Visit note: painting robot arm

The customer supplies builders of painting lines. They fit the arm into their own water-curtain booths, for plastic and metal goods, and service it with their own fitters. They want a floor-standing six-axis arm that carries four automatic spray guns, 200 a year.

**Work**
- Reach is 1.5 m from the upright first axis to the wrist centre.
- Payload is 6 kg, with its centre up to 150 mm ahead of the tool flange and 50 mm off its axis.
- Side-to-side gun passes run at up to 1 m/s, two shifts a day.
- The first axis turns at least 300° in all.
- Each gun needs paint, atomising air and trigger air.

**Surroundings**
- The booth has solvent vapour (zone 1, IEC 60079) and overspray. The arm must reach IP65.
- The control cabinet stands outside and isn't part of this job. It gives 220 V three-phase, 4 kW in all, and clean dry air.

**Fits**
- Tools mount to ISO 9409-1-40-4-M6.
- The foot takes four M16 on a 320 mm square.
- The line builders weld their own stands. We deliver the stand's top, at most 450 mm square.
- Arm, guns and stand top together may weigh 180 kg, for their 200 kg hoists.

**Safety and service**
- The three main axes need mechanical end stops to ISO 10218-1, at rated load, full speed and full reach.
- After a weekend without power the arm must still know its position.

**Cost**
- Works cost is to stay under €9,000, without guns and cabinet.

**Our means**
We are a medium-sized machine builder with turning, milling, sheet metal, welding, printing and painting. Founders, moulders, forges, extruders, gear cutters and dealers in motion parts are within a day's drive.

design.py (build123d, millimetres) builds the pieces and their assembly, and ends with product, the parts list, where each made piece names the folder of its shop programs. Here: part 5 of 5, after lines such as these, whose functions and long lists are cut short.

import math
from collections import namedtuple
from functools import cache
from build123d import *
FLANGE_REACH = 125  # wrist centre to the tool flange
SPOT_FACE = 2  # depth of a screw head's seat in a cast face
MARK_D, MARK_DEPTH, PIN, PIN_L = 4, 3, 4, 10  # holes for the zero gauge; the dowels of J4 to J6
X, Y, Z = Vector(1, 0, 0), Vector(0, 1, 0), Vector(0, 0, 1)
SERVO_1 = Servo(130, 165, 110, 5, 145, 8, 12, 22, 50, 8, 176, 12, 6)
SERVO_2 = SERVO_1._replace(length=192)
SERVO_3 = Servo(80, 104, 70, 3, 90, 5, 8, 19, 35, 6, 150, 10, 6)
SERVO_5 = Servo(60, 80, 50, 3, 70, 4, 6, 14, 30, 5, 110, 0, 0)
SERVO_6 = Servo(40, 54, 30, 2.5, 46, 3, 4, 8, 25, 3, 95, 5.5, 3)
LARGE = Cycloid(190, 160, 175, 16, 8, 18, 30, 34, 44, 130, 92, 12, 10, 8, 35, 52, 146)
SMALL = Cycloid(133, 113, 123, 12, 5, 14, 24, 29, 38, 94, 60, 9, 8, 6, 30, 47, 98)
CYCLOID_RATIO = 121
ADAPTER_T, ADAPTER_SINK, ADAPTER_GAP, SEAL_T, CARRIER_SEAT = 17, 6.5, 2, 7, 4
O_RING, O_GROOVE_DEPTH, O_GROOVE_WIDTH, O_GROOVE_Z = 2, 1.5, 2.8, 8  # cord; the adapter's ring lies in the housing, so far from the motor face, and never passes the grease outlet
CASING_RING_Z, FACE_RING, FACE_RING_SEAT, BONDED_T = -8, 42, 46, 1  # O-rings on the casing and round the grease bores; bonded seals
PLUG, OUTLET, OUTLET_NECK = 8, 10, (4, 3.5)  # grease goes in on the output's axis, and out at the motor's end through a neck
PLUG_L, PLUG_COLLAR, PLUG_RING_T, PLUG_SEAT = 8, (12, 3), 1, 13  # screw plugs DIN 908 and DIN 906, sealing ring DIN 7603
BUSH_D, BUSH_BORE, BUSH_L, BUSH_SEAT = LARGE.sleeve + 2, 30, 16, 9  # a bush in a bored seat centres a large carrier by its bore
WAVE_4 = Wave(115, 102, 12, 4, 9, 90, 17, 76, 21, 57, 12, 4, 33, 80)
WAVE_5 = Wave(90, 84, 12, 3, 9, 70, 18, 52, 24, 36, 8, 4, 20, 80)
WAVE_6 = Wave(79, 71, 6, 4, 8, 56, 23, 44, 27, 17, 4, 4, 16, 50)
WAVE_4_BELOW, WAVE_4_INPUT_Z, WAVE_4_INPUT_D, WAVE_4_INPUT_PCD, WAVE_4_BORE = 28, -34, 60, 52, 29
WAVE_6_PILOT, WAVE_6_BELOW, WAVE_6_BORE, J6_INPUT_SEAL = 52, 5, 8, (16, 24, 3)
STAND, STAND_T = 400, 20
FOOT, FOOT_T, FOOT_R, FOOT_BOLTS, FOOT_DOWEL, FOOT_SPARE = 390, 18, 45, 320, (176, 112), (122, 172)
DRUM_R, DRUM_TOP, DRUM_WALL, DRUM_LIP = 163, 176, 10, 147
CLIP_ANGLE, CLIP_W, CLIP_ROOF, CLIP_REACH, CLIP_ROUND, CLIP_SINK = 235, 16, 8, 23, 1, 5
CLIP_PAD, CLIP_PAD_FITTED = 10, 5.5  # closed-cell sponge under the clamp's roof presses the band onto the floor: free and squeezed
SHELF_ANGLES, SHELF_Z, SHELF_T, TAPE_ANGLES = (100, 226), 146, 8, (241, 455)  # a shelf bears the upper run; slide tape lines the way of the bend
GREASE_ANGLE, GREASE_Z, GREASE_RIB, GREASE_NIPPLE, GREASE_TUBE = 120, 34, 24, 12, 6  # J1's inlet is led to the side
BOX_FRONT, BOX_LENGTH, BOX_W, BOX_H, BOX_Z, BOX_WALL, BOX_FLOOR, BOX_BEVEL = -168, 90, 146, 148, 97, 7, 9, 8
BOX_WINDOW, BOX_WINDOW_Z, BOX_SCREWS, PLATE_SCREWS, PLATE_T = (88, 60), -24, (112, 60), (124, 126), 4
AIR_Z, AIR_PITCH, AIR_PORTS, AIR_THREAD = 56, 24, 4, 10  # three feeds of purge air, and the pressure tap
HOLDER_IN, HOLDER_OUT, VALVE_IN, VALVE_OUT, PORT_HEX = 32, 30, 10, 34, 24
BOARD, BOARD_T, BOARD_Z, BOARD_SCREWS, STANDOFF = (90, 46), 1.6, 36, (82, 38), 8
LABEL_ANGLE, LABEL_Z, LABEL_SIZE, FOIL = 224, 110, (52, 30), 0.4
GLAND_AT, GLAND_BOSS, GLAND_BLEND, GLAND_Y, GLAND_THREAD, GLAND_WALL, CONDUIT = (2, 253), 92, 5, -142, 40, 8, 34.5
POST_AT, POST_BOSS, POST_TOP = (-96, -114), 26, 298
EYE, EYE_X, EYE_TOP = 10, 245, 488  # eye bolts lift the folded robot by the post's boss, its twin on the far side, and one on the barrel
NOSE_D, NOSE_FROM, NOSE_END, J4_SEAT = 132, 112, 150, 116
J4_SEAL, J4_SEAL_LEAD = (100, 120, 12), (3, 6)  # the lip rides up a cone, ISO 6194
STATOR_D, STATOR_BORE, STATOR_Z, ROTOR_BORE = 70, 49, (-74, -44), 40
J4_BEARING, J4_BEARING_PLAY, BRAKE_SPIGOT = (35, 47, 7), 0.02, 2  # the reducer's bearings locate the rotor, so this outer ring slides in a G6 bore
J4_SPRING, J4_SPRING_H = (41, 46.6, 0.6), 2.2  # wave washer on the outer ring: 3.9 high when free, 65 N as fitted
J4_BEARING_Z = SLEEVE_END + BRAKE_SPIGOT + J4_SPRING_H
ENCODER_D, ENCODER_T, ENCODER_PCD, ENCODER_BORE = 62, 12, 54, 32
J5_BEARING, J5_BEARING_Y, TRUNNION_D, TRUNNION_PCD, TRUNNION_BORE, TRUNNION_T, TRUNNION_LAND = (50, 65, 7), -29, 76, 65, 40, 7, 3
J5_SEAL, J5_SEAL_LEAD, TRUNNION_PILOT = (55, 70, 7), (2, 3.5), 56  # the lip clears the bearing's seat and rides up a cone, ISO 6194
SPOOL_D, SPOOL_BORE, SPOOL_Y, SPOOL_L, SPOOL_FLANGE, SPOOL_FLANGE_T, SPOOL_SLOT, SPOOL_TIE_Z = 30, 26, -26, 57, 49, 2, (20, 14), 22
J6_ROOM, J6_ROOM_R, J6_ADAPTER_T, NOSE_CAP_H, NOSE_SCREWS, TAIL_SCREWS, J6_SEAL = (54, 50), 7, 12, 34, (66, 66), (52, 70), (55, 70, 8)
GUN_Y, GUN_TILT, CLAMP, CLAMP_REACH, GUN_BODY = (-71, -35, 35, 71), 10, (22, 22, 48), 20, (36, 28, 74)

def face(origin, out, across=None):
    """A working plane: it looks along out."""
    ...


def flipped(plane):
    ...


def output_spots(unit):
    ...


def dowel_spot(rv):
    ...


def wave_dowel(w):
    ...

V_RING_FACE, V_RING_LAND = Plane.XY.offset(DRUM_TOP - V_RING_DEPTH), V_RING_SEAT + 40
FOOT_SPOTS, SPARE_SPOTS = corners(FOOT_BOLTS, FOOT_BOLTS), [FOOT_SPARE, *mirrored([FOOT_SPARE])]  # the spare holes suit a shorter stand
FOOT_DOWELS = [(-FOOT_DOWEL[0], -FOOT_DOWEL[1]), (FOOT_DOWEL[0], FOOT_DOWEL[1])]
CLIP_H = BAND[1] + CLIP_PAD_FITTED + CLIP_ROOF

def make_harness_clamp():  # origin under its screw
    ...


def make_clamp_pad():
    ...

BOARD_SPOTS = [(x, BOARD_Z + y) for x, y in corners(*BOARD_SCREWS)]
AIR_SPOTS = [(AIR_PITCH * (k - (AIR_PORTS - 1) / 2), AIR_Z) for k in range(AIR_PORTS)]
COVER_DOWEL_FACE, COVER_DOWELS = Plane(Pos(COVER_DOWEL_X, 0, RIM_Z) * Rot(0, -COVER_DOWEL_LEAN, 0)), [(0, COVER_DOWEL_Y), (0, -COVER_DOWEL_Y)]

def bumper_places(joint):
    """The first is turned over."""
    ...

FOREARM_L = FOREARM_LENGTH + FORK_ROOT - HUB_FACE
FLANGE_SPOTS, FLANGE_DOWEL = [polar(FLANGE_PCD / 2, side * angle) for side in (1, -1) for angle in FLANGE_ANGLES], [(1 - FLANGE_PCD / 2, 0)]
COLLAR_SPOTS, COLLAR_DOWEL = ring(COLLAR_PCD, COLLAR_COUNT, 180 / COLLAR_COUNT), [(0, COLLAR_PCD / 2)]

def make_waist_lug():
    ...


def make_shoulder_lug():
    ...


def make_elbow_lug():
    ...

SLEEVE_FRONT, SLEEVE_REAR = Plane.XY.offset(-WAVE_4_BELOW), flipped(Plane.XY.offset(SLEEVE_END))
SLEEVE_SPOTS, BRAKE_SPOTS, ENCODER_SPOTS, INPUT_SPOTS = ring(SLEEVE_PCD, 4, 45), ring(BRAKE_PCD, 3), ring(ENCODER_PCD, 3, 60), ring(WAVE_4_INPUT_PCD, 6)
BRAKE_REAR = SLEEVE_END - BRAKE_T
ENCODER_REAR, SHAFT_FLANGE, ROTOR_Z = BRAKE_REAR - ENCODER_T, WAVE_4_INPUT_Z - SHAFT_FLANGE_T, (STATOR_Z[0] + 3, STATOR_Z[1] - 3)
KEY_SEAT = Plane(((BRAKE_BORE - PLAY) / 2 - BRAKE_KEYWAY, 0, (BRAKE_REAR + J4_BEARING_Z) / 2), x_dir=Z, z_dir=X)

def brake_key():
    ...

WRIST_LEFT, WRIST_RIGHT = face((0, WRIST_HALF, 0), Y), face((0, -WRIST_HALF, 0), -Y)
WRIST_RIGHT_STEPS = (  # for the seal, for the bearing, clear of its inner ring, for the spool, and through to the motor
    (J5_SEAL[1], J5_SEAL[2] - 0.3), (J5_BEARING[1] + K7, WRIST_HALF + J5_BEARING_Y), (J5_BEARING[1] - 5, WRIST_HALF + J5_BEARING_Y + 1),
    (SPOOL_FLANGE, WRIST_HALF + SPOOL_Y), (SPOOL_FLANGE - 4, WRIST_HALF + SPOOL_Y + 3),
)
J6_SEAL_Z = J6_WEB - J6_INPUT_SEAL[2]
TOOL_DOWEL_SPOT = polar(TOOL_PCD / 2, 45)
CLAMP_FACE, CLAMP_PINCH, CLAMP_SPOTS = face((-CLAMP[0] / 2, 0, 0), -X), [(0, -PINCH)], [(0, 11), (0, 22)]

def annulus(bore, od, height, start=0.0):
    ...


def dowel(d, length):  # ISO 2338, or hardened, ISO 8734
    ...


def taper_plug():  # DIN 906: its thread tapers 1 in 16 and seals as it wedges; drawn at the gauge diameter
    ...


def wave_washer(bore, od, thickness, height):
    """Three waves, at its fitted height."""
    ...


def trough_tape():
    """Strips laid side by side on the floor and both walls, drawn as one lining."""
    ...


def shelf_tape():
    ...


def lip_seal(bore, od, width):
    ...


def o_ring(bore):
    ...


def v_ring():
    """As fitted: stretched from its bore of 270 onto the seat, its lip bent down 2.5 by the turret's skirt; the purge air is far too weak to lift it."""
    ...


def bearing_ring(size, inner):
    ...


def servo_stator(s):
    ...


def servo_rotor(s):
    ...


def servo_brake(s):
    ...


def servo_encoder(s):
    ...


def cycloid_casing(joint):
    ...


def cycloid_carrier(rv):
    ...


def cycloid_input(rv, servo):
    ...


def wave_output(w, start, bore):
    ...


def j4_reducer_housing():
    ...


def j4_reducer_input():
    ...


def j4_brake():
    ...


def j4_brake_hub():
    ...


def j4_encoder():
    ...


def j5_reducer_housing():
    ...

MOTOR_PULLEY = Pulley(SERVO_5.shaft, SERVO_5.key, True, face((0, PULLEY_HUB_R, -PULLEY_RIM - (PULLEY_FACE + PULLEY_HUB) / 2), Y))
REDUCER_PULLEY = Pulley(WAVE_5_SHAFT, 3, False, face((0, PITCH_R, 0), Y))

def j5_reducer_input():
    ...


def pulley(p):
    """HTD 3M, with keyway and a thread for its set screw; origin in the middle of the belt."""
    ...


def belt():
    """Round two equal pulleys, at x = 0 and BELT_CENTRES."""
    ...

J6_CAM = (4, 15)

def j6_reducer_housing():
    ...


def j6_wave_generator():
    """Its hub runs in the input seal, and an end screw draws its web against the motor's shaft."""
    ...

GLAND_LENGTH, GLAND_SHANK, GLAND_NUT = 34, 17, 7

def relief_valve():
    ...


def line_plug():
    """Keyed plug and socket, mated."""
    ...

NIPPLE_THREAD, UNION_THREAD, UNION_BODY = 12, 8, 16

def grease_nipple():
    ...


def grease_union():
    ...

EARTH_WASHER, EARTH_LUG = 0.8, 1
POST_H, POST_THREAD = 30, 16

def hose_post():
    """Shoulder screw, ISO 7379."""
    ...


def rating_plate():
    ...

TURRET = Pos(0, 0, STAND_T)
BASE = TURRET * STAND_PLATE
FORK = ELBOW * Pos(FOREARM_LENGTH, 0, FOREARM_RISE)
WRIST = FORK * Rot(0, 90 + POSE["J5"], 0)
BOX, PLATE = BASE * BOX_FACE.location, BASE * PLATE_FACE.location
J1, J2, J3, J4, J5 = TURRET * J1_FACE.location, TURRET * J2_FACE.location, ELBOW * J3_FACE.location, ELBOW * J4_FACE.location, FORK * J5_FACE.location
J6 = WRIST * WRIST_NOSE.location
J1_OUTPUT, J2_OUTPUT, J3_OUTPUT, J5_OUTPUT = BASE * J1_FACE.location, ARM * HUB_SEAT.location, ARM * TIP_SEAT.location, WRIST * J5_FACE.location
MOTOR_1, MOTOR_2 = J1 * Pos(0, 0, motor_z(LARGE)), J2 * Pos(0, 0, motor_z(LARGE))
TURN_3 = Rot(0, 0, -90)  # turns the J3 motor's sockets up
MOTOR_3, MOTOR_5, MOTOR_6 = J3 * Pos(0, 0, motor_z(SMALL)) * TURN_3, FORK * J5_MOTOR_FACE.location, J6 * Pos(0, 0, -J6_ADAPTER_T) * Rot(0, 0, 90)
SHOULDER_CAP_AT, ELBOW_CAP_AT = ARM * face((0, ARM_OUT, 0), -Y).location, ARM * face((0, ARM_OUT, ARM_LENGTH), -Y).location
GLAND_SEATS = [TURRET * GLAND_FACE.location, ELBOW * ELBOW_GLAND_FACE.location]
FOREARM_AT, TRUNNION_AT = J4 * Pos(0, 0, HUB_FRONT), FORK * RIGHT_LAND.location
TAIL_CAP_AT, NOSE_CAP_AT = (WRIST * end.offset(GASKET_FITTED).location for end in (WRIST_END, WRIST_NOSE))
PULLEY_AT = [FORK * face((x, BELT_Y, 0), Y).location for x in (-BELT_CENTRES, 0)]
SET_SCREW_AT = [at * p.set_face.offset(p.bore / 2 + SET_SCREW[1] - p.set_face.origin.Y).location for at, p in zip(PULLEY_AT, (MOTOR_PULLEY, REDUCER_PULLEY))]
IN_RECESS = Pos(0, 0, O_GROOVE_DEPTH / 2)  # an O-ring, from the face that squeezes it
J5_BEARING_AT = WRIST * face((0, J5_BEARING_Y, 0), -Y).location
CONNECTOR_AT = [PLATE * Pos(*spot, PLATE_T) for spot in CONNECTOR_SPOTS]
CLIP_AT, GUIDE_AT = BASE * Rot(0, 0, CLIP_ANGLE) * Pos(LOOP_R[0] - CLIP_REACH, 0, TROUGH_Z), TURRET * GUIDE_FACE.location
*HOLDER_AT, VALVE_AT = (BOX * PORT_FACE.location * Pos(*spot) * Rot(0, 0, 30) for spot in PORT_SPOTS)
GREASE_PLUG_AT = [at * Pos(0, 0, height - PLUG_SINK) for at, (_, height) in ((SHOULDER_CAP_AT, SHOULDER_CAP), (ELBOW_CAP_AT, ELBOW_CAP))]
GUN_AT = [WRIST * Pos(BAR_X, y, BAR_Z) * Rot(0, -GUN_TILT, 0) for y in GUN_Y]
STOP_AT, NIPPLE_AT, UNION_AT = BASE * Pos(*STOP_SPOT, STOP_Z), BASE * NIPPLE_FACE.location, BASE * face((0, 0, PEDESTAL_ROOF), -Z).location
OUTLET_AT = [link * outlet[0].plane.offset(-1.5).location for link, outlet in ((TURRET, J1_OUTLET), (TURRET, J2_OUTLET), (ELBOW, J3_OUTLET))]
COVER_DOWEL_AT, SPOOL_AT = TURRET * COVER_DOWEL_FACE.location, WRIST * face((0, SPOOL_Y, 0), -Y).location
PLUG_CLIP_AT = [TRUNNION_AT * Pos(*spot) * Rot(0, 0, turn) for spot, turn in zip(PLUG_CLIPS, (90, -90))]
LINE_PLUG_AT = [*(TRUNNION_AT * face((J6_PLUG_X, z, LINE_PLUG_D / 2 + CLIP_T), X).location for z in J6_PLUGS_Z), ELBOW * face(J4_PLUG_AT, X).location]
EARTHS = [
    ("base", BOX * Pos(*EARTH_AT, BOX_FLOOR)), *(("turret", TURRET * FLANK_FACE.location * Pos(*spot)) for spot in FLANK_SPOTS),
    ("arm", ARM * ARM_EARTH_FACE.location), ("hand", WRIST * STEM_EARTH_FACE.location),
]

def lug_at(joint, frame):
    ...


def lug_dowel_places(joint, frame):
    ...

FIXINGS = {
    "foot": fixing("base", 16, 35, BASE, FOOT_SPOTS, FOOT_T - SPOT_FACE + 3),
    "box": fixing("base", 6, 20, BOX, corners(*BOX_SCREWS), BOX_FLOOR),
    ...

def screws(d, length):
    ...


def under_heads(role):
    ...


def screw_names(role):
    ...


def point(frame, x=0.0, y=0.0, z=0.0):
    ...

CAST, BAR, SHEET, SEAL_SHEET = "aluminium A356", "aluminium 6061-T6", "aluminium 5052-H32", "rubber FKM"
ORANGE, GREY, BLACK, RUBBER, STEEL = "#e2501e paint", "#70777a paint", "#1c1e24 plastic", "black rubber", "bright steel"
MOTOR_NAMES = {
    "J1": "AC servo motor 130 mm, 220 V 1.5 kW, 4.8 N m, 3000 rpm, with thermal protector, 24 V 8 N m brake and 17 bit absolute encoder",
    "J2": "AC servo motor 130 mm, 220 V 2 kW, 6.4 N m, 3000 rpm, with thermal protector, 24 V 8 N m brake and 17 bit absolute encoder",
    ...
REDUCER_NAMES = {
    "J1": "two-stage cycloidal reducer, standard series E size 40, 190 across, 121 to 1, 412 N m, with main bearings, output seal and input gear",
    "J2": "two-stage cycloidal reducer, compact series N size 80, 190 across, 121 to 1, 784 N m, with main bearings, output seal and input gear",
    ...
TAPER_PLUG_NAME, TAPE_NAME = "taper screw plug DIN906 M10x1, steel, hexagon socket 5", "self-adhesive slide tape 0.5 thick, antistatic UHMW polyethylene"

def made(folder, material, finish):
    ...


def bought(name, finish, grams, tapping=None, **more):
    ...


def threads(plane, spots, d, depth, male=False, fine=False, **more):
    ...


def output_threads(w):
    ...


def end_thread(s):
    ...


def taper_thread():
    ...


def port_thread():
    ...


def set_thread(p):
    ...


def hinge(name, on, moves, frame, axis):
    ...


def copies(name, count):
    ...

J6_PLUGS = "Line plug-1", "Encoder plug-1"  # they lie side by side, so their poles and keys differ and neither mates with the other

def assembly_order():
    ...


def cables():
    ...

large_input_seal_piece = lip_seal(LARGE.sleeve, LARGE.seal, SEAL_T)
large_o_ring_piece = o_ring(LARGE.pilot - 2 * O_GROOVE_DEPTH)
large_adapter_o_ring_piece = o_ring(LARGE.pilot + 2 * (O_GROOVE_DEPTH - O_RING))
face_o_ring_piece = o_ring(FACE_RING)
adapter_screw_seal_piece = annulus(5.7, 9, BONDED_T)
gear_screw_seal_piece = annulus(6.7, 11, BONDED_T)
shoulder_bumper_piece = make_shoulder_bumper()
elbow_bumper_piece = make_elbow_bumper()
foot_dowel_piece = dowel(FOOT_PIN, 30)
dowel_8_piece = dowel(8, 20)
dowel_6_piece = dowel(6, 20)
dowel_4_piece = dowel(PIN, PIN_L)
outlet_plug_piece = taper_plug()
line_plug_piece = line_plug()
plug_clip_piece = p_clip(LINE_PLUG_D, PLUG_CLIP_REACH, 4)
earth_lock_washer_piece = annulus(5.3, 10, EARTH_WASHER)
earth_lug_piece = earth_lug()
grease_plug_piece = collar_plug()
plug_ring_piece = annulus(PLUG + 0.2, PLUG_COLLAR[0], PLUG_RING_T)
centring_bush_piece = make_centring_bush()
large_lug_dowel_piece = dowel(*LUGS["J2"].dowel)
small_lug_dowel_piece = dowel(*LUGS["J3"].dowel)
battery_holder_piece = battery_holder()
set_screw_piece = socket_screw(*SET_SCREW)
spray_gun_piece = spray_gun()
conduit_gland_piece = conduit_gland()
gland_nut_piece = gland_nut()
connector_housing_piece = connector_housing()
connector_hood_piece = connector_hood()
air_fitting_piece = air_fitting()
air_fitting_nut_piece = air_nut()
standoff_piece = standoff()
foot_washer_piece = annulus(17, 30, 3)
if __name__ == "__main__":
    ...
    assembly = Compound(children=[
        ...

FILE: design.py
        J2_OUTPUT * cycloid_carrier(LARGE),  # J2 reducer carrier-1
        J2 * cycloid_input(LARGE, SERVO_2),  # J2 reducer input gear-1
        MOTOR_2 * servo_stator(SERVO_2),  # J2 motor stator-1
        MOTOR_2 * servo_rotor(SERVO_2),  # J2 motor rotor-1
        MOTOR_2 * servo_brake(SERVO_2),  # J2 motor brake-1
        MOTOR_2 * servo_encoder(SERVO_2),  # J2 motor encoder-1
        J3 * cycloid_casing("J3"),  # J3 reducer casing-1
        J3_OUTPUT * cycloid_carrier(SMALL),  # J3 reducer carrier-1
        J3 * TURN_3 * cycloid_input(SMALL, SERVO_3),  # J3 reducer input gear-1
        MOTOR_3 * servo_stator(SERVO_3),  # J3 motor stator-1
        MOTOR_3 * servo_rotor(SERVO_3),  # J3 motor rotor-1
        MOTOR_3 * servo_brake(SERVO_3),  # J3 motor brake-1
        MOTOR_3 * servo_encoder(SERVO_3),  # J3 motor encoder-1
        MOTOR_1 * Pos(0, 0, SERVO_1.boss + 0.5) * large_input_seal_piece,  # Large input seal-1
        MOTOR_2 * Pos(0, 0, SERVO_2.boss + 0.5) * large_input_seal_piece,  # Large input seal-2
        MOTOR_3 * Pos(0, 0, SERVO_3.boss + 0.5) * lip_seal(SMALL.sleeve, SMALL.seal, SEAL_T),  # Small input seal-1
        *[at * Pos(0, 0, O_GROOVE_Z) * large_adapter_o_ring_piece for at in (MOTOR_1, MOTOR_2)],  # Large adapter O-ring
        MOTOR_3 * Pos(0, 0, O_GROOVE_Z) * o_ring(SMALL.pilot + 2 * (O_GROOVE_DEPTH - O_RING)),  # Small adapter O-ring-1
        *[at * Pos(0, 0, CASING_RING_Z) * large_o_ring_piece for at in (J1, J2)],  # Large O-ring
        J3 * Pos(0, 0, CASING_RING_Z) * o_ring(SMALL.pilot - 2 * O_GROOVE_DEPTH),  # Small O-ring-1
        *[at * Pos(0, 0, LARGE.out + BUSH_SEAT - BUSH_L) * centring_bush_piece for at in (J1_OUTPUT, J2_OUTPUT)],  # Centring bush
        J1_OUTPUT * Pos(0, 0, LARGE.out) * IN_RECESS * face_o_ring_piece,  # Face O-ring-1
        J2_OUTPUT * Pos(0, 0, LARGE.out) * IN_RECESS * face_o_ring_piece,  # Face O-ring-2
        J3_OUTPUT * Pos(0, 0, SMALL.out) * IN_RECESS * face_o_ring_piece,  # Face O-ring-3
        SHOULDER_CAP_AT * IN_RECESS.inverse() * face_o_ring_piece,  # Face O-ring-4
        ELBOW_CAP_AT * IN_RECESS.inverse() * face_o_ring_piece,  # Face O-ring-5
        under_heads("J1 adapter")[0] * adapter_screw_seal_piece,  # Adapter screw seal-1
        under_heads("J1 adapter")[1] * adapter_screw_seal_piece,  # Adapter screw seal-2
        under_heads("J1 adapter")[2] * adapter_screw_seal_piece,  # Adapter screw seal-3
        under_heads("J1 adapter")[3] * adapter_screw_seal_piece,  # Adapter screw seal-4
        under_heads("J2 adapter")[0] * adapter_screw_seal_piece,  # Adapter screw seal-5
        under_heads("J2 adapter")[1] * adapter_screw_seal_piece,  # Adapter screw seal-6
        under_heads("J2 adapter")[2] * adapter_screw_seal_piece,  # Adapter screw seal-7
        under_heads("J2 adapter")[3] * adapter_screw_seal_piece,  # Adapter screw seal-8
        under_heads("J3 adapter")[0] * adapter_screw_seal_piece,  # Adapter screw seal-9
        under_heads("J3 adapter")[1] * adapter_screw_seal_piece,  # Adapter screw seal-10
        under_heads("J3 adapter")[2] * adapter_screw_seal_piece,  # Adapter screw seal-11
        under_heads("J3 adapter")[3] * adapter_screw_seal_piece,  # Adapter screw seal-12
        under_heads("J1 gear")[0] * gear_screw_seal_piece,  # Gear screw seal-1
        under_heads("J2 gear")[0] * gear_screw_seal_piece,  # Gear screw seal-2
        under_heads("J3 gear")[0] * gear_screw_seal_piece,  # Gear screw seal-3

        BASE * V_RING_FACE.location * v_ring(),  # Waist seal-1
        lug_at("J1", J1) * make_waist_lug(),  # Waist lug-1
        lug_at("J2", J2) * make_shoulder_lug(),  # Shoulder lug-1
        lug_at("J3", J3) * make_elbow_lug(),  # Elbow lug-1
        *[at * large_lug_dowel_piece for at in lug_dowel_places("J1", J1) + lug_dowel_places("J2", J2)],  # Large lug dowel
        *[at * small_lug_dowel_piece for at in lug_dowel_places("J3", J3)],  # Small lug dowel
        *[J2_OUTPUT * place * shoulder_bumper_piece for place in bumper_places("J2")],  # Shoulder bumper
        *[J3_OUTPUT * place * elbow_bumper_piece for place in bumper_places("J3")],  # Elbow bumper
        *[BASE * Pos(*spot, 2 - STAND_T) * foot_dowel_piece for spot in FOOT_DOWELS],  # Foot dowel
        J1_OUTPUT * Pos(*dowel_spot(LARGE)[0], LARGE.out - 10) * dowel_8_piece,  # Dowel 8-1
        J2_OUTPUT * Pos(*dowel_spot(LARGE)[0], LARGE.out - 10) * dowel_8_piece,  # Dowel 8-2
        J3_OUTPUT * Pos(*dowel_spot(SMALL)[0], SMALL.out - 10) * dowel_6_piece,  # Dowel 6-1
        *[COVER_DOWEL_AT * Pos(*spot, -11) * dowel_6_piece for spot in COVER_DOWELS],  # Dowel 6
        J6 * Pos(*wave_dowel(WAVE_6)[0], WAVE_6.out - PIN_L / 2) * dowel_4_piece,  # Dowel 4-1
        J4 * Pos(*wave_dowel(WAVE_4)[0], WAVE_4.out - PIN_L / 2) * dowel_4_piece,  # Dowel 4-2
        FOREARM_AT * Pos(*FLANGE_DOWEL[0], -PIN_L / 2) * dowel_4_piece,  # Dowel 4-3
        FOREARM_AT * Pos(*COLLAR_DOWEL[0], FOREARM_L - PIN_L / 2) * dowel_4_piece,  # Dowel 4-4
        J5_OUTPUT * Pos(*wave_dowel(WAVE_5)[0], WAVE_5.out - PIN_L / 2) * dowel_4_piece,  # Dowel 4-5
        WRIST * Pos(*TOOL_DOWEL_SPOT, FLANGE_REACH - 6) * dowel(6, 12),  # Tool dowel-1
        NIPPLE_AT * grease_nipple(),  # Grease nipple-1
        UNION_AT * grease_union(),  # Grease union-1
        *[at * plug_ring_piece for at in GREASE_PLUG_AT],  # Plug sealing ring
        *[at * Pos(0, 0, PLUG_RING_T) * grease_plug_piece for at in GREASE_PLUG_AT],  # Grease plug
        OUTLET_AT[0] * taper_plug(),  # Waist outlet plug-1
        *[at * outlet_plug_piece for at in OUTLET_AT[1:]],  # Outlet plug
        J4 * j4_reducer_housing(),  # J4 reducer housing-1
        J4 * wave_output(WAVE_4, 2.2, WAVE_4_BORE + 6.2),  # J4 reducer output-1
        J4 * j4_reducer_input(),  # J4 reducer input-1
        J4 * annulus(STATOR_BORE, STATOR_D, STATOR_Z[1] - STATOR_Z[0], STATOR_Z[0]),  # J4 motor stator-1
        J4 * annulus(ROTOR_BORE, STATOR_BORE - 1, ROTOR_Z[1] - ROTOR_Z[0], ROTOR_Z[0]),  # J4 motor rotor-1
        J4 * Pos(0, 0, J4_BEARING_Z) * bearing_ring(J4_BEARING, False),  # J4 bearing outer ring-1
        J4 * Pos(0, 0, J4_BEARING_Z) * bearing_ring(J4_BEARING, True),  # J4 bearing inner ring-1
        J4 * Pos(0, 0, J4_BEARING_Z - J4_SPRING_H) * wave_washer(*J4_SPRING, J4_SPRING_H),  # J4 wave washer-1
        J4 * j4_brake(),  # J4 brake-1
        J4 * j4_brake_hub(),  # J4 brake hub-1
        J4 * KEY_SEAT.location * brake_key(),  # Brake key-1
        J4 * j4_encoder(),  # J4 encoder-1
        J4 * annulus(ENCODER_BORE + 0.04, ENCODER_BORE + 10, 8, BRAKE_REAR - 8),  # J4 encoder ring-1
        J4 * Pos(0, 0, NOSE_END - J4_SEAT - J4_SEAL[2] - 1) * lip_seal(*J4_SEAL),  # J4 seal-1
        MOTOR_5 * servo_stator(SERVO_5),  # J5 motor stator-1
        MOTOR_5 * servo_rotor(SERVO_5),  # J5 motor rotor-1
        MOTOR_5 * servo_brake(SERVO_5),  # J5 motor brake-1
        MOTOR_5 * servo_encoder(SERVO_5),  # J5 motor encoder-1
        J5 * j5_reducer_housing(),  # J5 reducer housing-1
        J5_OUTPUT * wave_output(WAVE_5, 8, 0),  # J5 reducer output-1
        J5 * j5_reducer_input(),  # J5 reducer input-1
        PULLEY_AT[0] * pulley(MOTOR_PULLEY),  # Motor pulley-1
        PULLEY_AT[1] * pulley(REDUCER_PULLEY),  # Reducer pulley-1
        SET_SCREW_AT[0] * set_screw_piece,  # Set screw-1
        SET_SCREW_AT[1] * set_screw_piece,  # Set screw-2
        PULLEY_AT[0] * belt(),  # Timing belt-1
        J5_BEARING_AT * bearing_ring(J5_BEARING, False),  # J5 bearing outer ring-1
        J5_BEARING_AT * bearing_ring(J5_BEARING, True),  # J5 bearing inner ring-1
        WRIST * WRIST_RIGHT.offset(-WRIST_RIGHT_STEPS[0][1]).location * lip_seal(*J5_SEAL),  # J5 seal-1
        MOTOR_6 * servo_stator(SERVO_6),  # J6 motor stator-1
        MOTOR_6 * servo_rotor(SERVO_6),  # J6 motor rotor-1
        MOTOR_6 * servo_brake(SERVO_6),  # J6 motor brake-1
        MOTOR_6 * servo_encoder(SERVO_6),  # J6 motor encoder-1
        J6 * j6_reducer_housing(),  # J6 reducer housing-1
        J6 * wave_output(WAVE_6, J6_CAM[1] + 0.5, WAVE_6_BORE),  # J6 reducer output-1
        J6 * Rot(0, 0, 90) * j6_wave_generator(),  # J6 reducer wave generator-1
        under_heads("J6 gear")[0] * annulus(3.6, 7.5, BONDED_T),  # J6 screw seal-1
        MOTOR_6 * Pos(0, 0, J6_SEAL_Z) * lip_seal(*J6_INPUT_SEAL),  # J6 input seal-1
        *[at * line_plug_piece for at in LINE_PLUG_AT[::2]],  # Line plug
        LINE_PLUG_AT[1] * line_plug(),  # Encoder plug-1
        *[at * plug_clip_piece for at in PLUG_CLIP_AT],  # Plug clip
        NOSE_CAP_AT * Pos(0, 0, NOSE_CAP_H - J6_SEAL[2]) * lip_seal(*J6_SEAL),  # J6 seal-1
        *[at * spray_gun_piece for at in GUN_AT],  # Spray gun
        GLAND_SEATS[0] * conduit_gland_piece,  # Conduit gland-1
        GLAND_SEATS[1] * conduit_gland_piece,  # Conduit gland-2
        GLAND_SEATS[0] * Pos(0, 0, -GLAND_WALL - GLAND_NUT) * gland_nut_piece,  # Gland nut-1
        GLAND_SEATS[1] * Pos(0, 0, -GLAND_WALL - GLAND_NUT) * gland_nut_piece,  # Gland nut-2
        *[at * connector_housing_piece for at in CONNECTOR_AT],  # Connector housing
        *[at * connector_hood_piece for at in CONNECTOR_AT],  # Connector hood
        *[PLATE * Pos(*spot, PLATE_T) * air_fitting_piece for spot in AIR_SPOTS],  # Air fitting
        VALVE_AT * relief_valve(),  # Relief valve-1
        *[at * battery_holder_piece for at in HOLDER_AT],  # Battery holder
        *[PLATE * Pos(*spot, -5) * air_fitting_nut_piece for spot in AIR_SPOTS],  # Air fitting nut
        CLIP_AT * make_harness_clamp(),  # Harness clamp-1
        CLIP_AT * Pos(CLIP_REACH, 0, CLIP_H - CLIP_ROOF - CLIP_PAD) * make_clamp_pad(),  # Clamp pad-1
        BASE * trough_tape(),  # Trough tape-1
        BASE * Pos(0, 0, SHELF_Z) * shelf_tape(),  # Shelf tape-1
        *[at * earth_lock_washer_piece for _, at in EARTHS],  # Earth lock washer
        *[at * Pos(0, 0, EARTH_WASHER) * earth_lug_piece for _, at in EARTHS],  # Earth lug
        *[BOX * Pos(*spot, BOX_FLOOR) * standoff_piece for spot in BOARD_SPOTS],  # Standoff
        *[BASE * Pos(*spot, FOOT_T - SPOT_FACE) * foot_washer_piece for spot in FOOT_SPOTS],  # Foot washer
        TURRET * Pos(*POST_AT, POST_TOP) * hose_post(),  # Hose post-1
        BASE * Rot(0, 0, LABEL_ANGLE - math.degrees(LABEL_SIZE[0] / DRUM_R) / 2) * rating_plate(),  # Rating plate-1
        *screws(3, 6),  # Screw M3x6
        *screws(3, 10),  # Screw M3x10
        *screws(3, 16),  # Screw M3x16
        *screws(3, 25),  # Screw M3x25
        *screws(4, 8),  # Screw M4x8
        *screws(4, 10),  # Screw M4x10
        *screws(4, 12),  # Screw M4x12
        *screws(4, 16),  # Screw M4x16
        *screws(4, 30),  # Screw M4x30
        *screws(4, 35),  # Screw M4x35
        *screws(5, 8),  # Screw M5x8
        *screws(5, 12),  # Screw M5x12
        *screws(5, 16),  # Screw M5x16
        *screws(5, 20),  # Screw M5x20
        *screws(5, 25),  # Screw M5x25
        *screws(5, 30),  # Screw M5x30
        *screws(5, 40),  # Screw M5x40
        *screws(5, 70),  # Screw M5x70
        *screws(6, 16),  # Screw M6x16
        *screws(6, 20),  # Screw M6x20
        *screws(6, 35),  # Screw M6x35
        *screws(6, 40),  # Screw M6x40
        *screws(8, 20),  # Screw M8x20
        *screws(8, 35),  # Screw M8x35
        *screws(8, 40),  # Screw M8x40
        *screws(8, 65),  # Screw M8x65
        *screws(10, 35),  # Screw M10x35
        *screws(10, 50),  # Screw M10x50
        *screws(16, 35),  # Screw M16x35
    ])

    pieces = {
        "Stand plate": made("stand_plate", "mild steel S235", "#22252a paint"),
        "Base": made("base", CAST, ORANGE),
        "Stop block": made("stop_block", "alloy steel 42CrMo4", "blackened steel"),
        "Waist bumper": made("waist_bumper", "TPU", BLACK),
        "Connector box": made("connector_box", CAST, ORANGE),
        "Box gasket": made("box_gasket", "foam", RUBBER),
        "Connector plate": made("connector_plate", "mild steel S235", "#4a4f52 paint"),
        "Battery board": made("battery_board", "FR4", "green plastic"),
        "Turret": made("turret", CAST, ORANGE),
        "Turret cover": made("turret_cover", CAST, ORANGE),
        "Rim gasket": made("rim_gasket", SEAL_SHEET, RUBBER),
        "Front gasket": made("front_gasket", "foam", RUBBER),
        "Shoulder motor cover": made("shoulder_motor_cover", CAST, ORANGE),
        "Shoulder cover gasket": made("shoulder_cover_gasket", SEAL_SHEET, RUBBER),
        "Large motor adapter": made("large_motor_adapter", "steel C45", "blackened steel"),
        "Guide tube": made("guide_tube", "PA12", "white plastic"),
        "Centring bush": made("centring_bush", "steel C45", STEEL),
        "Lower arm": made("lower_arm", CAST, ORANGE),
        "Arm cover": made("arm_cover", SHEET, ORANGE),
        "Shoulder cap": made("shoulder_cap", BAR, ORANGE),
        "Elbow cap": made("elbow_cap", BAR, ORANGE),
        "Elbow housing": made("elbow_housing", CAST, ORANGE),
        "Small motor adapter": made("small_motor_adapter", BAR, "aluminium"),
        "Elbow motor cover": made("elbow_motor_cover", CAST, ORANGE),
        "Elbow cover gasket": made("elbow_cover_gasket", SEAL_SHEET, RUBBER),
        "Rear cover": made("rear_cover", CAST, ORANGE),
        "Rear gasket": made("rear_gasket", SEAL_SHEET, RUBBER),
        "Access plate": made("access_plate", SHEET, ORANGE),
        "Access gasket": made("access_gasket", "foam", RUBBER),
        "J4 motor sleeve": made("j4_motor_sleeve", BAR, "aluminium"),
        "J4 rotor shaft": made("j4_rotor_shaft", "steel C45", "bright steel"),
        "Forearm hub": made("forearm_hub", BAR, ORANGE),
        "Cable liner": made("cable_liner", "stainless steel 304", "stainless steel"),
        "Forearm": made("forearm", CAST, ORANGE),
        "Wrist fork": made("wrist_fork", CAST, ORANGE),
        "Side cover": made("side_cover", CAST, ORANGE),
        "Side gasket": made("side_gasket", SEAL_SHEET, RUBBER),
        "J5 motor plate": made("j5_motor_plate", SHEET, "aluminium"),
        "Trunnion": made("trunnion", "stainless steel 303", "stainless steel"),
        "Cable spool": made("cable_spool", BAR, "aluminium"),
        "Wrist body": made("wrist_body", BAR, ORANGE),
        "Wrist tail cap": made("wrist_tail_cap", BAR, ORANGE),
        "Tail gasket": made("tail_gasket", SEAL_SHEET, RUBBER),
        "Wrist nose cap": made("wrist_nose_cap", BAR, ORANGE),
        "Nose gasket": made("nose_gasket", SEAL_SHEET, RUBBER),
        "J6 motor adapter": made("j6_motor_adapter", BAR, "aluminium"),
        "Tool flange": made("tool_flange", "stainless steel 303", "stainless steel"),
        "Gun plate": made("gun_plate", BAR, "aluminium"),
        "Gun stem": made("gun_stem", BAR, "aluminium"),
        "Crossbar": made("crossbar", "stainless steel 304", "stainless steel"),
        "Gun clamp": made("gun_clamp", BAR, "aluminium"),
        "J1 reducer casing": bought(REDUCER_NAMES["J1"], "blackened steel", 3900),
        "J1 reducer carrier": bought(REDUCER_NAMES["J1"], "grey steel", 5100, threads(Plane.XY.offset(LARGE.out), output_spots(LARGE), LARGE.out_screw, 18)),
        "J1 reducer input gear": bought(REDUCER_NAMES["J1"], STEEL, 300),
        "J1 motor stator": bought(MOTOR_NAMES["J1"], "black paint", 4600),
        "J1 motor rotor": bought(MOTOR_NAMES["J1"], STEEL, 1900, end_thread(SERVO_1)),
        "J1 motor brake": bought(MOTOR_NAMES["J1"], "grey steel", 1400),
        "J1 motor encoder": bought(MOTOR_NAMES["J1"], "#b01c1c plastic", 300),
        "J2 reducer casing": bought(REDUCER_NAMES["J2"], "blackened steel", 3900),
        "J2 reducer carrier": bought(REDUCER_NAMES["J2"], "grey steel", 5100, threads(Plane.XY.offset(LARGE.out), output_spots(LARGE), LARGE.out_screw, 18)),
        "J2 reducer input gear": bought(REDUCER_NAMES["J2"], STEEL, 300),
        "J2 motor stator": bought(MOTOR_NAMES["J2"], "black paint", 5500),
        "J2 motor rotor": bought(MOTOR_NAMES["J2"], STEEL, 2300, end_thread(SERVO_2)),
        "J2 motor brake": bought(MOTOR_NAMES["J2"], "grey steel", 1400),
        "J2 motor encoder": bought(MOTOR_NAMES["J2"], "#b01c1c plastic", 300),
        "J3 reducer casing": bought(REDUCER_NAMES["J3"], "blackened steel", 1500),
        "J3 reducer carrier": bought(REDUCER_NAMES["J3"], "grey steel", 2100, threads(Plane.XY.offset(SMALL.out), output_spots(SMALL), SMALL.out_screw, 18)),
        "J3 reducer input gear": bought(REDUCER_NAMES["J3"], STEEL, 200),
        "J3 motor stator": bought(MOTOR_NAMES["J3"], "black paint", 1700),
        "J3 motor rotor": bought(MOTOR_NAMES["J3"], STEEL, 600, end_thread(SERVO_3)),
        "J3 motor brake": bought(MOTOR_NAMES["J3"], "grey steel", 650),
        "J3 motor encoder": bought(MOTOR_NAMES["J3"], "#b01c1c plastic", 150),
        "Large input seal": bought("rotary shaft seal 35 x 52 x 7, FKM", RUBBER, 12, material="rubber FKM"),
        "Small input seal": bought("rotary shaft seal 30 x 47 x 7, FKM", RUBBER, 10, material="rubber FKM"),
        "Large O-ring": {"bought": "ORING 157x2"},
        "Small O-ring": {"bought": "ORING 110x2"},
        "Large adapter O-ring": {"bought": "ORING 159x2"},
        "Small adapter O-ring": {"bought": "ORING 112x2"},
        "Face O-ring": {"bought": "ORING 42x2"},
        "Adapter screw seal": bought("bonded seal M5, 5.7 x 9 x 1, self-centring", "zinc steel", 0.3),
        "Gear screw seal": bought("bonded seal M6, 6.7 x 11 x 1, self-centring", "zinc steel", 0.4),
        "Waist seal": bought("V-ring 300 L, FKM", RUBBER, 55, material="rubber FKM"),
        "Waist lug": made("waist_lug", "alloy steel 42CrMo4", "blackened steel"),
        "Shoulder lug": made("shoulder_lug", "alloy steel 42CrMo4", "blackened steel"),
        "Elbow lug": made("elbow_lug", "alloy steel 42CrMo4", "blackened steel"),
        "Shoulder bumper": made("shoulder_bumper", "TPU", BLACK),
        "Elbow bumper": made("elbow_bumper", "TPU", BLACK),
        "Foot dowel": {"bought": "ISO2338 10x30"},
        "Dowel 8": {"bought": "ISO2338 8x20"},
        "Dowel 6": {"bought": "ISO2338 6x20"},
        "Dowel 4": {"bought": "ISO2338 4x10"},
        "Tool dowel": {"bought": "ISO2338 6x12"},
        "Large lug dowel": bought("hardened dowel pin 8 m6 x 32, steel, ISO 8734", STEEL, 12.5),
        "Small lug dowel": bought("hardened dowel pin 5 m6 x 20, steel, ISO 8734", STEEL, 3),
        "Grease plug": bought("screw plug DIN908 M8x1, steel, hexagon socket 4", ORANGE, 5.1, threads(Plane.XY.offset(-1.5), [(0, 0)], PLUG, PLUG_L - 1.5, male=True, fine=True)),
        "Plug sealing ring": bought("flat sealing ring DIN 7603 8 x 12 x 1, aluminium, for M8", "aluminium", 0.2),
        "Outlet plug": bought(TAPER_PLUG_NAME, ORANGE, 3.9, taper_thread()),
        "Waist outlet plug": bought(TAPER_PLUG_NAME, "zinc steel", 3.9, taper_thread()),
        "Grease nipple": bought("grease nipple M12 with a tail for 6 mm tube", "zinc steel", 16, threads(Plane.XY, [(0, 0)], GREASE_NIPPLE, NIPPLE_THREAD, male=True)),
        "Grease union": bought("push-in grease union M8, for 6 mm tube", "nickel", 10, threads(Plane.XY, [(0, 0)], PLUG, UNION_THREAD, male=True)),
        "J4 reducer housing": bought(REDUCER_NAMES["J4"], "grey steel", 1430, threads(flipped(SLEEVE_FRONT), SLEEVE_SPOTS, 5, 12)),
        "J4 reducer output": bought(REDUCER_NAMES["J4"], STEEL, 420, output_threads(WAVE_4)),
        "J4 reducer input": bought(REDUCER_NAMES["J4"], STEEL, 200, threads(flipped(Plane.XY.offset(WAVE_4_INPUT_Z)), INPUT_SPOTS, 3, 5.7)),
        "J4 motor stator": bought(MOTOR_NAMES["J4"], "copper", 290),
        "J4 motor rotor": bought(MOTOR_NAMES["J4"], "grey steel", 90),
        "J4 bearing outer ring": bought("ball bearing 6807-2RS, 35 x 47 x 7", STEEL, 18),
        "J4 bearing inner ring": bought("ball bearing 6807-2RS, 35 x 47 x 7", STEEL, 11),
        "J4 wave washer": bought("wave spring washer for bearing 6807, 46.6 x 41 x 0.6, 65 N", STEEL, 1.8, material="spring steel", flexible=True),
        "J4 brake": bought("spring-applied ring brake 2 N m, 24 V 9 W, 68 x 22", "blackened steel", 300, threads(flipped(Plane.XY.offset(BRAKE_REAR)), ENCODER_SPOTS, 3, 6)),
        "J4 brake hub": bought("spring-applied ring brake 2 N m, 24 V 9 W, 68 x 22", STEEL, 80),
        "Brake key": bought("parallel key DIN 6885 A 3 x 3 x 16", STEEL, 1),
        "J4 encoder": bought("ring encoder 62 x 12, 17 bit multi-turn absolute, 5 V", "#b01c1c plastic", 35),
        "J4 encoder ring": bought("ring encoder 62 x 12, 17 bit multi-turn absolute, 5 V", STEEL, 25),
        "J4 seal": bought("rotary shaft seal 100 x 120 x 12, FKM", RUBBER, 55, material="rubber FKM"),
        "J5 motor stator": bought(MOTOR_NAMES["J5"], "black paint", 700),
        "J5 motor rotor": bought(MOTOR_NAMES["J5"], STEEL, 220),
        "J5 motor brake": bought(MOTOR_NAMES["J5"], "grey steel", 300),
        "J5 motor encoder": bought(MOTOR_NAMES["J5"], "#b01c1c plastic", 80),
        "J5 reducer housing": bought(REDUCER_NAMES["J5"], "grey steel", 720),
        "J5 reducer output": bought(REDUCER_NAMES["J5"], STEEL, 250, output_threads(WAVE_5)),
        "J5 reducer input": bought(REDUCER_NAMES["J5"], STEEL, 130),
        "Motor pulley": bought("timing pulley HTD 3M, 30 teeth, 9 mm belt, two flanges, bore 14, keyway", "aluminium", 20, set_thread(MOTOR_PULLEY)),
        "Reducer pulley": bought("timing pulley HTD 3M, 30 teeth, 9 mm belt, no flanges, bore 10, keyway", "aluminium", 14, set_thread(REDUCER_PULLEY)),
        "Set screw": {"bought": "ISO4026 M3x5"},
        "Timing belt": bought("timing belt HTD 324-3M-9, endless, 108 teeth", RUBBER, 7, material="rubber", flexible=True),
        "J5 bearing outer ring": bought("ball bearing 6810-2RS C3, 50 x 65 x 7", STEEL, 32),
        "J5 bearing inner ring": bought("ball bearing 6810-2RS C3, 50 x 65 x 7", STEEL, 20),
        "J5 seal": bought("rotary shaft seal 55 x 70 x 7, FKM", RUBBER, 16, material="rubber FKM"),
        "J6 motor stator": bought(MOTOR_NAMES["J6"], "black paint", 370),
        "J6 motor rotor": bought(MOTOR_NAMES["J6"], STEEL, 90, end_thread(SERVO_6)),
        "J6 motor brake": bought(MOTOR_NAMES["J6"], "grey steel", 150),
        "J6 motor encoder": bought(MOTOR_NAMES["J6"], "#b01c1c plastic", 50),
        "J6 reducer housing": bought(REDUCER_NAMES["J6"], "grey steel", 400),
        "J6 reducer output": bought(REDUCER_NAMES["J6"], STEEL, 160, output_threads(WAVE_6)),
        "J6 reducer wave generator": bought(REDUCER_NAMES["J6"], STEEL, 80),
        "J6 seal": bought("rotary shaft seal 55 x 70 x 8, FKM", RUBBER, 18, material="rubber FKM"),
        "J6 input seal": bought("rotary shaft seal 16 x 24 x 3, FKM", RUBBER, 1.5, material="rubber FKM"),
        "J6 screw seal": bought("bonded seal M3, 3.6 x 7.5 x 1, self-centring", "zinc steel", 0.2),
        "Line plug": bought("in-line circular connector 12 x 34, 8 poles 250 V 4 A, keyed, plug and socket", BLACK, 9),
        "Encoder plug": bought("in-line circular connector 12 x 34, 9 poles 30 V 1 A, shielded, keyed for signals, plug and socket", BLACK, 9),
        "Plug clip": bought("rubber-lined cable clamp, 12 mm P-clip", "zinc steel", 4),
        "Spray gun": bought("automatic air spray gun, 1.2 mm nozzle, with elbow fittings", "#9aa3ad metal paint", 430, threads(face((CLAMP[0] / 2, 0, 0), -X), CLAMP_SPOTS, 5, 10)),
        "Conduit gland": bought("conduit gland M40 x 1.5 with seal, for 34.5 mm conduit", BLACK, 70, threads(Plane.XY, [(0, 0)], GLAND_THREAD, GLAND_SHANK, male=True, fine=True), material="PA6"),
        "Gland nut": bought("lock nut M40 x 1.5", BLACK, 10, threads(Plane.XY.offset(GLAND_NUT), [(0, 0)], GLAND_THREAD, GLAND_NUT, fine=True), material="PA6"),
        "Connector housing": bought("heavy-duty rectangular connector 16B, 72 poles 10 A with earth, coding pins, flange gasket and two levers", GREY, 290),
        "Connector hood": bought("heavy-duty rectangular connector 16B, 72 poles 10 A with earth, coding pins, flange gasket and two levers", GREY, 380),
        "Air fitting": bought("push-in bulkhead union M10 x 1 with seal, for 8 mm tube outside and 4 mm inside", "nickel", 12, threads(Plane.XY, [(0, 0)], AIR_THREAD, 10, male=True, fine=True)),
        "Relief valve": bought("purge outlet valve M20 x 1.5 with seal and spark screen, opens at 10 mbar, with flow switch 24 V that makes at 65 L/min", "nickel", 70, port_thread()),
        "Battery holder": bought("sealed panel battery holder M20 x 1.5, IP67, with screw cap, lead, plug and 3.6 V lithium primary cell ER14505", BLACK, 35, port_thread()),
        "Air fitting nut": {"bought": "ISO4035 M10x1"},
        "Harness clamp": made("harness_clamp", "PA12", "white plastic"),
        "Clamp pad": made("clamp_pad", "foam", RUBBER),
        "Trough tape": bought(f"{TAPE_NAME}, 50 wide", BLACK, 70, flexible=True),
        "Shelf tape": bought(f"{TAPE_NAME}, 33 wide", BLACK, 4, flexible=True),
        "Earth lock washer": bought("toothed lock washer 5.3, DIN 6797", "zinc steel", 0.3),
        "Earth lug": bought("crimp ring lug M5 for 2.5 mm2", "tin", 1.5),
        "Standoff": bought("hexagon standoff M3 x 8, male and female", "brass", 2, threads(Plane.XY, [(0, 0)], 3, 6, male=True) + threads(Plane.XY.offset(STANDOFF), [(0, 0)], 3, 6)),
        "Foot washer": {"bought": "ISO7089 M16"},
        "Hose post": bought("shoulder screw 12 x 30, M10, ISO 7379", "blackened steel", 50, threads(Plane.XY, [(0, 0)], EYE, POST_THREAD, male=True)),
        "Rating plate": bought("self-adhesive aluminium rating plate 52 x 30", "#aab8c4 paint", 2),
        **{f"Screw M{f.d}x{f.length}": {"bought": f"ISO4762 M{f.d}x{f.length}", "finish": "blackened steel"} for f in FIXINGS.values()},
    }
    bodies = {
        "base": ["Stand plate-1", "Base-1", "Stop block-1", "Waist bumper-1", "Connector box-1", "Box gasket-1", "Connector plate-1", "Battery board-1", "J1 reducer carrier-1",
            "Face O-ring-1", "Waist seal-1", "Dowel 8-1", "Grease nipple-1", "Grease union-1", "Connector housing-1", "Connector housing-2", "Connector hood-1", "Connector hood-2",
            *copies("Air fitting", AIR_PORTS), "Relief valve-1", *copies("Air fitting nut", AIR_PORTS), "Harness clamp-1", "Clamp pad-1", *copies("Standoff", 4),
            *copies("Foot washer", 4), *copies("Foot dowel", 2), "Rating plate-1", *copies("Battery holder", 2), "Trough tape-1", "Shelf tape-1", "Centring bush-1"],
        "turret": ["Turret-1", "Turret cover-1", "Rim gasket-1", "Front gasket-1", "Shoulder motor cover-1", "Shoulder cover gasket-1", "Large motor adapter-1",
            "Large motor adapter-2", "Guide tube-1", "J1 reducer casing-1", "J1 motor stator-1", "J1 motor brake-1", "J1 motor encoder-1", "J2 reducer casing-1",
            "J2 motor stator-1", "J2 motor brake-1", "J2 motor encoder-1", "Large input seal-1", "Large input seal-2", "Large O-ring-1", "Large O-ring-2",
            *copies("Large adapter O-ring", 2), *copies("Large lug dowel", 4), "Adapter screw seal-1", "Adapter screw seal-2", "Adapter screw seal-3", "Adapter screw seal-4",
            "Adapter screw seal-5", "Adapter screw seal-6", "Adapter screw seal-7", "Adapter screw seal-8", "Waist lug-1", "Shoulder lug-1", "Conduit gland-1",
            "Gland nut-1", "Hose post-1", "Dowel 6-2", "Dowel 6-3", "Waist outlet plug-1", "Outlet plug-1"],
        "arm": ["Lower arm-1", "Arm cover-1", "Shoulder cap-1", "Elbow cap-1", "J2 reducer carrier-1", "J3 reducer carrier-1", "Face O-ring-2", "Face O-ring-3",
            "Face O-ring-4", "Face O-ring-5", "Shoulder bumper-1", "Shoulder bumper-2", "Elbow bumper-1", "Elbow bumper-2", "Dowel 8-2", "Dowel 6-1",
            "Grease plug-1", "Grease plug-2", *copies("Plug sealing ring", 2), "Centring bush-2"],
        "elbow": ["Elbow housing-1", "Small motor adapter-1", "Elbow motor cover-1", "Elbow cover gasket-1", "Rear cover-1", "Rear gasket-1", "Access plate-1",
            "Access gasket-1", "J4 motor sleeve-1", "J3 reducer casing-1", "J3 motor stator-1", "J3 motor brake-1", "J3 motor encoder-1", "Small input seal-1",
            "Small O-ring-1", "Small adapter O-ring-1", "Adapter screw seal-9", "Adapter screw seal-10", "Adapter screw seal-11", "Adapter screw seal-12",
            "Elbow lug-1", "J4 reducer housing-1", "J4 motor stator-1", "J4 bearing outer ring-1", "J4 brake-1", "J4 encoder-1", "J4 seal-1", "Conduit gland-2",
            "Gland nut-2", "Outlet plug-2", "Line plug-2", "J4 wave washer-1", *copies("Small lug dowel", 2)],
        "J4 rotor": ["J4 rotor shaft-1", "J4 reducer input-1", "J4 motor rotor-1", "J4 bearing inner ring-1", "J4 brake hub-1", "Brake key-1", "J4 encoder ring-1"],

        "forearm": ["Forearm hub-1", "Cable liner-1", "Forearm-1", "Wrist fork-1", "Side cover-1", "Side cover-2", "Side gasket-1", "Side gasket-2", "J5 motor plate-1",
            "Trunnion-1", "J4 reducer output-1", "J5 motor stator-1", "J5 motor brake-1", "J5 motor encoder-1", "J5 reducer housing-1", "Timing belt-1",
            "J5 bearing inner ring-1", "Dowel 4-2", "Dowel 4-3", "Dowel 4-4", *J6_PLUGS, *copies("Plug clip", 2)],
        "wrist": ["Wrist body-1", "Wrist tail cap-1", "Tail gasket-1", "Wrist nose cap-1", "Nose gasket-1", "J6 motor adapter-1", "J5 reducer output-1",
            "J5 bearing outer ring-1", "J5 seal-1", "J6 motor stator-1", "J6 motor brake-1", "J6 motor encoder-1", "J6 reducer housing-1", "J6 seal-1",
            "J6 input seal-1", "Cable spool-1", "Dowel 4-5"],
        "hand": ["Tool flange-1", "Gun plate-1", "Gun stem-1", "Crossbar-1", "Gun clamp-1", "Gun clamp-2", "Gun clamp-3", "Gun clamp-4", "Dowel 4-1",
            "Tool dowel-1", "J6 reducer output-1", "Spray gun-1", "Spray gun-2", "Spray gun-3", "Spray gun-4"],
        "J1 rotor": ["J1 reducer input gear-1", "J1 motor rotor-1", "Gear screw seal-1"],
        "J2 rotor": ["J2 reducer input gear-1", "J2 motor rotor-1", "Gear screw seal-2"],
        "J3 rotor": ["J3 reducer input gear-1", "J3 motor rotor-1", "Gear screw seal-3"],
        "J5 rotor": ["J5 motor rotor-1", "Motor pulley-1", "Set screw-1"],
        "J5 input": ["J5 reducer input-1", "Reducer pulley-1", "Set screw-2"],
        "J6 rotor": ["J6 motor rotor-1", "J6 reducer wave generator-1", "J6 screw seal-1"],
    }
    for role, f in FIXINGS.items():
        bodies[f.body] += screw_names(role)
    for k, (body, _) in enumerate(EARTHS, 1):
        bodies[body] += [f"Earth lock washer-{k}", f"Earth lug-{k}"]

    product = {
        "name": "Six-axis spray-painting robot, 1.5 m, 6 kg",
        "yearly": 200,
        "pieces": pieces,
        "bodies": bodies,
        "joins": [
            ["Trough tape-1", "Base-1", "glue"], ["Shelf tape-1", "Base-1", "glue"], ["Rating plate-1", "Base-1", "glue"], ["Front gasket-1", "Turret-1", "glue"], ["Clamp pad-1", "Harness clamp-1", "glue"],
            *[[pin, f"J{k // 2 + 1} reducer casing-1", "press"] for k, pin in enumerate(copies("Large lug dowel", 4) + copies("Small lug dowel", 2))],
            ["Dowel 8-1", "J1 reducer carrier-1", "press"], ["Dowel 8-2", "J2 reducer carrier-1", "press"], ["Dowel 6-1", "J3 reducer carrier-1", "press"],
            ["Dowel 4-1", "Tool flange-1", "press"], ["Tool dowel-1", "Tool flange-1", "press"],
            ["Dowel 4-2", "Forearm hub-1", "press"], ["Dowel 4-3", "Forearm hub-1", "press"], ["Dowel 4-4", "Wrist fork-1", "press"], ["Dowel 4-5", "Wrist body-1", "press"],
            ["Dowel 6-2", "Turret-1", "press"], ["Dowel 6-3", "Turret-1", "press"], *[[pin, "Stand plate-1", "press"] for pin in copies("Foot dowel", 2)],
            ["Stop block-1", "Base-1", "press"], ["Waist bumper-1", "Stop block-1", "glue"], *[[pad, "Lower arm-1", "glue"] for pad in copies("Shoulder bumper", 2) + copies("Elbow bumper", 2)],
            ["Cable spool-1", "Wrist body-1", "glue"], *[[plug, clip, "clamp"] for plug, clip in zip(J6_PLUGS, copies("Plug clip", 2))],
            ["Large input seal-1", "Large motor adapter-1", "press"], ["Large input seal-2", "Large motor adapter-2", "press"], ["Small input seal-1", "Small motor adapter-1", "press"],
            ["J4 seal-1", "Elbow housing-1", "press"], ["J5 seal-1", "Wrist body-1", "press"], ["J6 seal-1", "Wrist nose cap-1", "press"], ["J6 input seal-1", "J6 motor adapter-1", "press"],
            ["J4 motor stator-1", "J4 motor sleeve-1", "glue"], ["J4 motor rotor-1", "J4 rotor shaft-1", "glue"], ["Cable liner-1", "Forearm hub-1", "glue"],
            ["J4 bearing inner ring-1", "J4 rotor shaft-1", "press"], ["Brake key-1", "J4 rotor shaft-1", "press"], ["J4 encoder ring-1", "J4 rotor shaft-1", "glue"],
            ["J5 bearing outer ring-1", "Wrist body-1", "press"],  # its C3 play allows for the K7 seat; its inner ring floats on the trunnion
            ["Gun stem-1", "Crossbar-1", "clamp"], *[[clamp, "Crossbar-1", "clamp"] for clamp in copies("Gun clamp", len(GUN_Y))],
        ],
        # The ranges are the bare arm's: the controller keeps the guns off the turret, and J4 and J6 within what the hoses allow
        "joints": [
            hinge("J1", "base", "turret", J1, -Z), hinge("J2", "turret", "arm", J2, -Z), hinge("J3", "arm", "elbow", J3, -Z),
            hinge("J4", "elbow", "forearm", J4, Z), hinge("J5", "forearm", "wrist", FORK, Y), hinge("J6", "wrist", "hand", J6, Z),
            hinge("J1 rotor", "turret", "J1 rotor", MOTOR_1, -Z), hinge("J2 rotor", "turret", "J2 rotor", MOTOR_2, -Z), hinge("J3 rotor", "elbow", "J3 rotor", MOTOR_3, -Z),
            hinge("J4 rotor", "elbow", "J4 rotor", J4, Z), hinge("J5 input", "forearm", "J5 input", J5, -Z), hinge("J5 rotor", "forearm", "J5 rotor", MOTOR_5, Z),
            hinge("J6 rotor", "wrist", "J6 rotor", MOTOR_6, Z),
        ],
        "couples": [
            *[{"follows": f"{j} rotor", "drive": j, "ratio": sense * CYCLOID_RATIO, "between": [f"{j} reducer input gear-1", f"{j} reducer carrier-1"], "unit": True} for j, sense in (("J1", -1), ("J2", 1), ("J3", -1))],
            {"follows": "J4 rotor", "drive": "J4", "ratio": -WAVE_4.ratio, "between": ["J4 reducer input-1", "J4 reducer output-1"], "unit": True},
            {"follows": "J5 input", "drive": "J5", "ratio": -WAVE_5.ratio, "between": ["J5 reducer input-1", "J5 reducer output-1"], "unit": True},
            {"follows": "J5 rotor", "drive": "J5 input", "between": ["Motor pulley-1", "Reducer pulley-1"], "belt": "Timing belt-1"},
            {"follows": "J6 rotor", "drive": "J6", "ratio": -WAVE_6.ratio, "between": ["J6 reducer wave generator-1", "J6 reducer output-1"], "unit": True},
        ],
        # The lesser of the reducer's rating and motor torque x ratio x efficiency (0.8 cycloidal, 0.7 to 0.75 strain wave)
        "drives": [
            {"joint": j, "by": [f"{j} motor stator-1", f"{j} motor rotor-1"], "rated": rated, "peak": peak, "speed": speed, "brake": True}
            for j, rated, peak, speed in (("J1", 412, 1030, 148), ("J2", 620, 1850, 148), ("J3", 230, 610, 148), ("J4", 63, 137, 225), ("J5", 34, 74, 225), ("J6", 12, 34, 360))
        ],
        "tools": [{"on": "Tool flange-1", "at": point(WRIST, z=FLANGE_REACH), "payload_kg": 6}],
        "cables": cables(),
        "order": assembly_order(),
        "show": [
            {"move": {"J1": -25, "J2": 32, "J3": -8, "J5": -45}, "seconds": 1.2},
            {"move": {"J1": 35, "J4": 30, "J6": 45}, "seconds": 1.3},
            {"move": {"J2": 45, "J3": 5, "J5": -125, "J4": 0, "J6": 0}, "seconds": 1.0},
            {"move": {"J1": -25, "J4": -30, "J6": -45}, "seconds": 1.3},
            {"move": {"J1": 0, "J2": 0, "J3": 0, "J4": 0, "J5": 0, "J6": 0}, "seconds": 1.2},
        ],
        "stands": False,
        "mounted": ["Stand plate-1"],  # it is welded to the top of the stand, which is left out
        "spec": {
            "grams": 156000, "volts": 220, "watts": 4000, "ip": 65, "mates": [["Tool flange-1", "PCD 40"], ["Base-1", "holes 320"]],
            # The purge air's longest way back: from the end of the wrist's feed, through all housings, to the outlet valve
            "flows": [{"of": "air", "bar": 0.01, "in": point(SPOOL_AT, z=SPOOL_TIE_Z), "out": point(VALVE_AT, z=-VALVE_IN - 5), "bore": 4}],
        },
    }
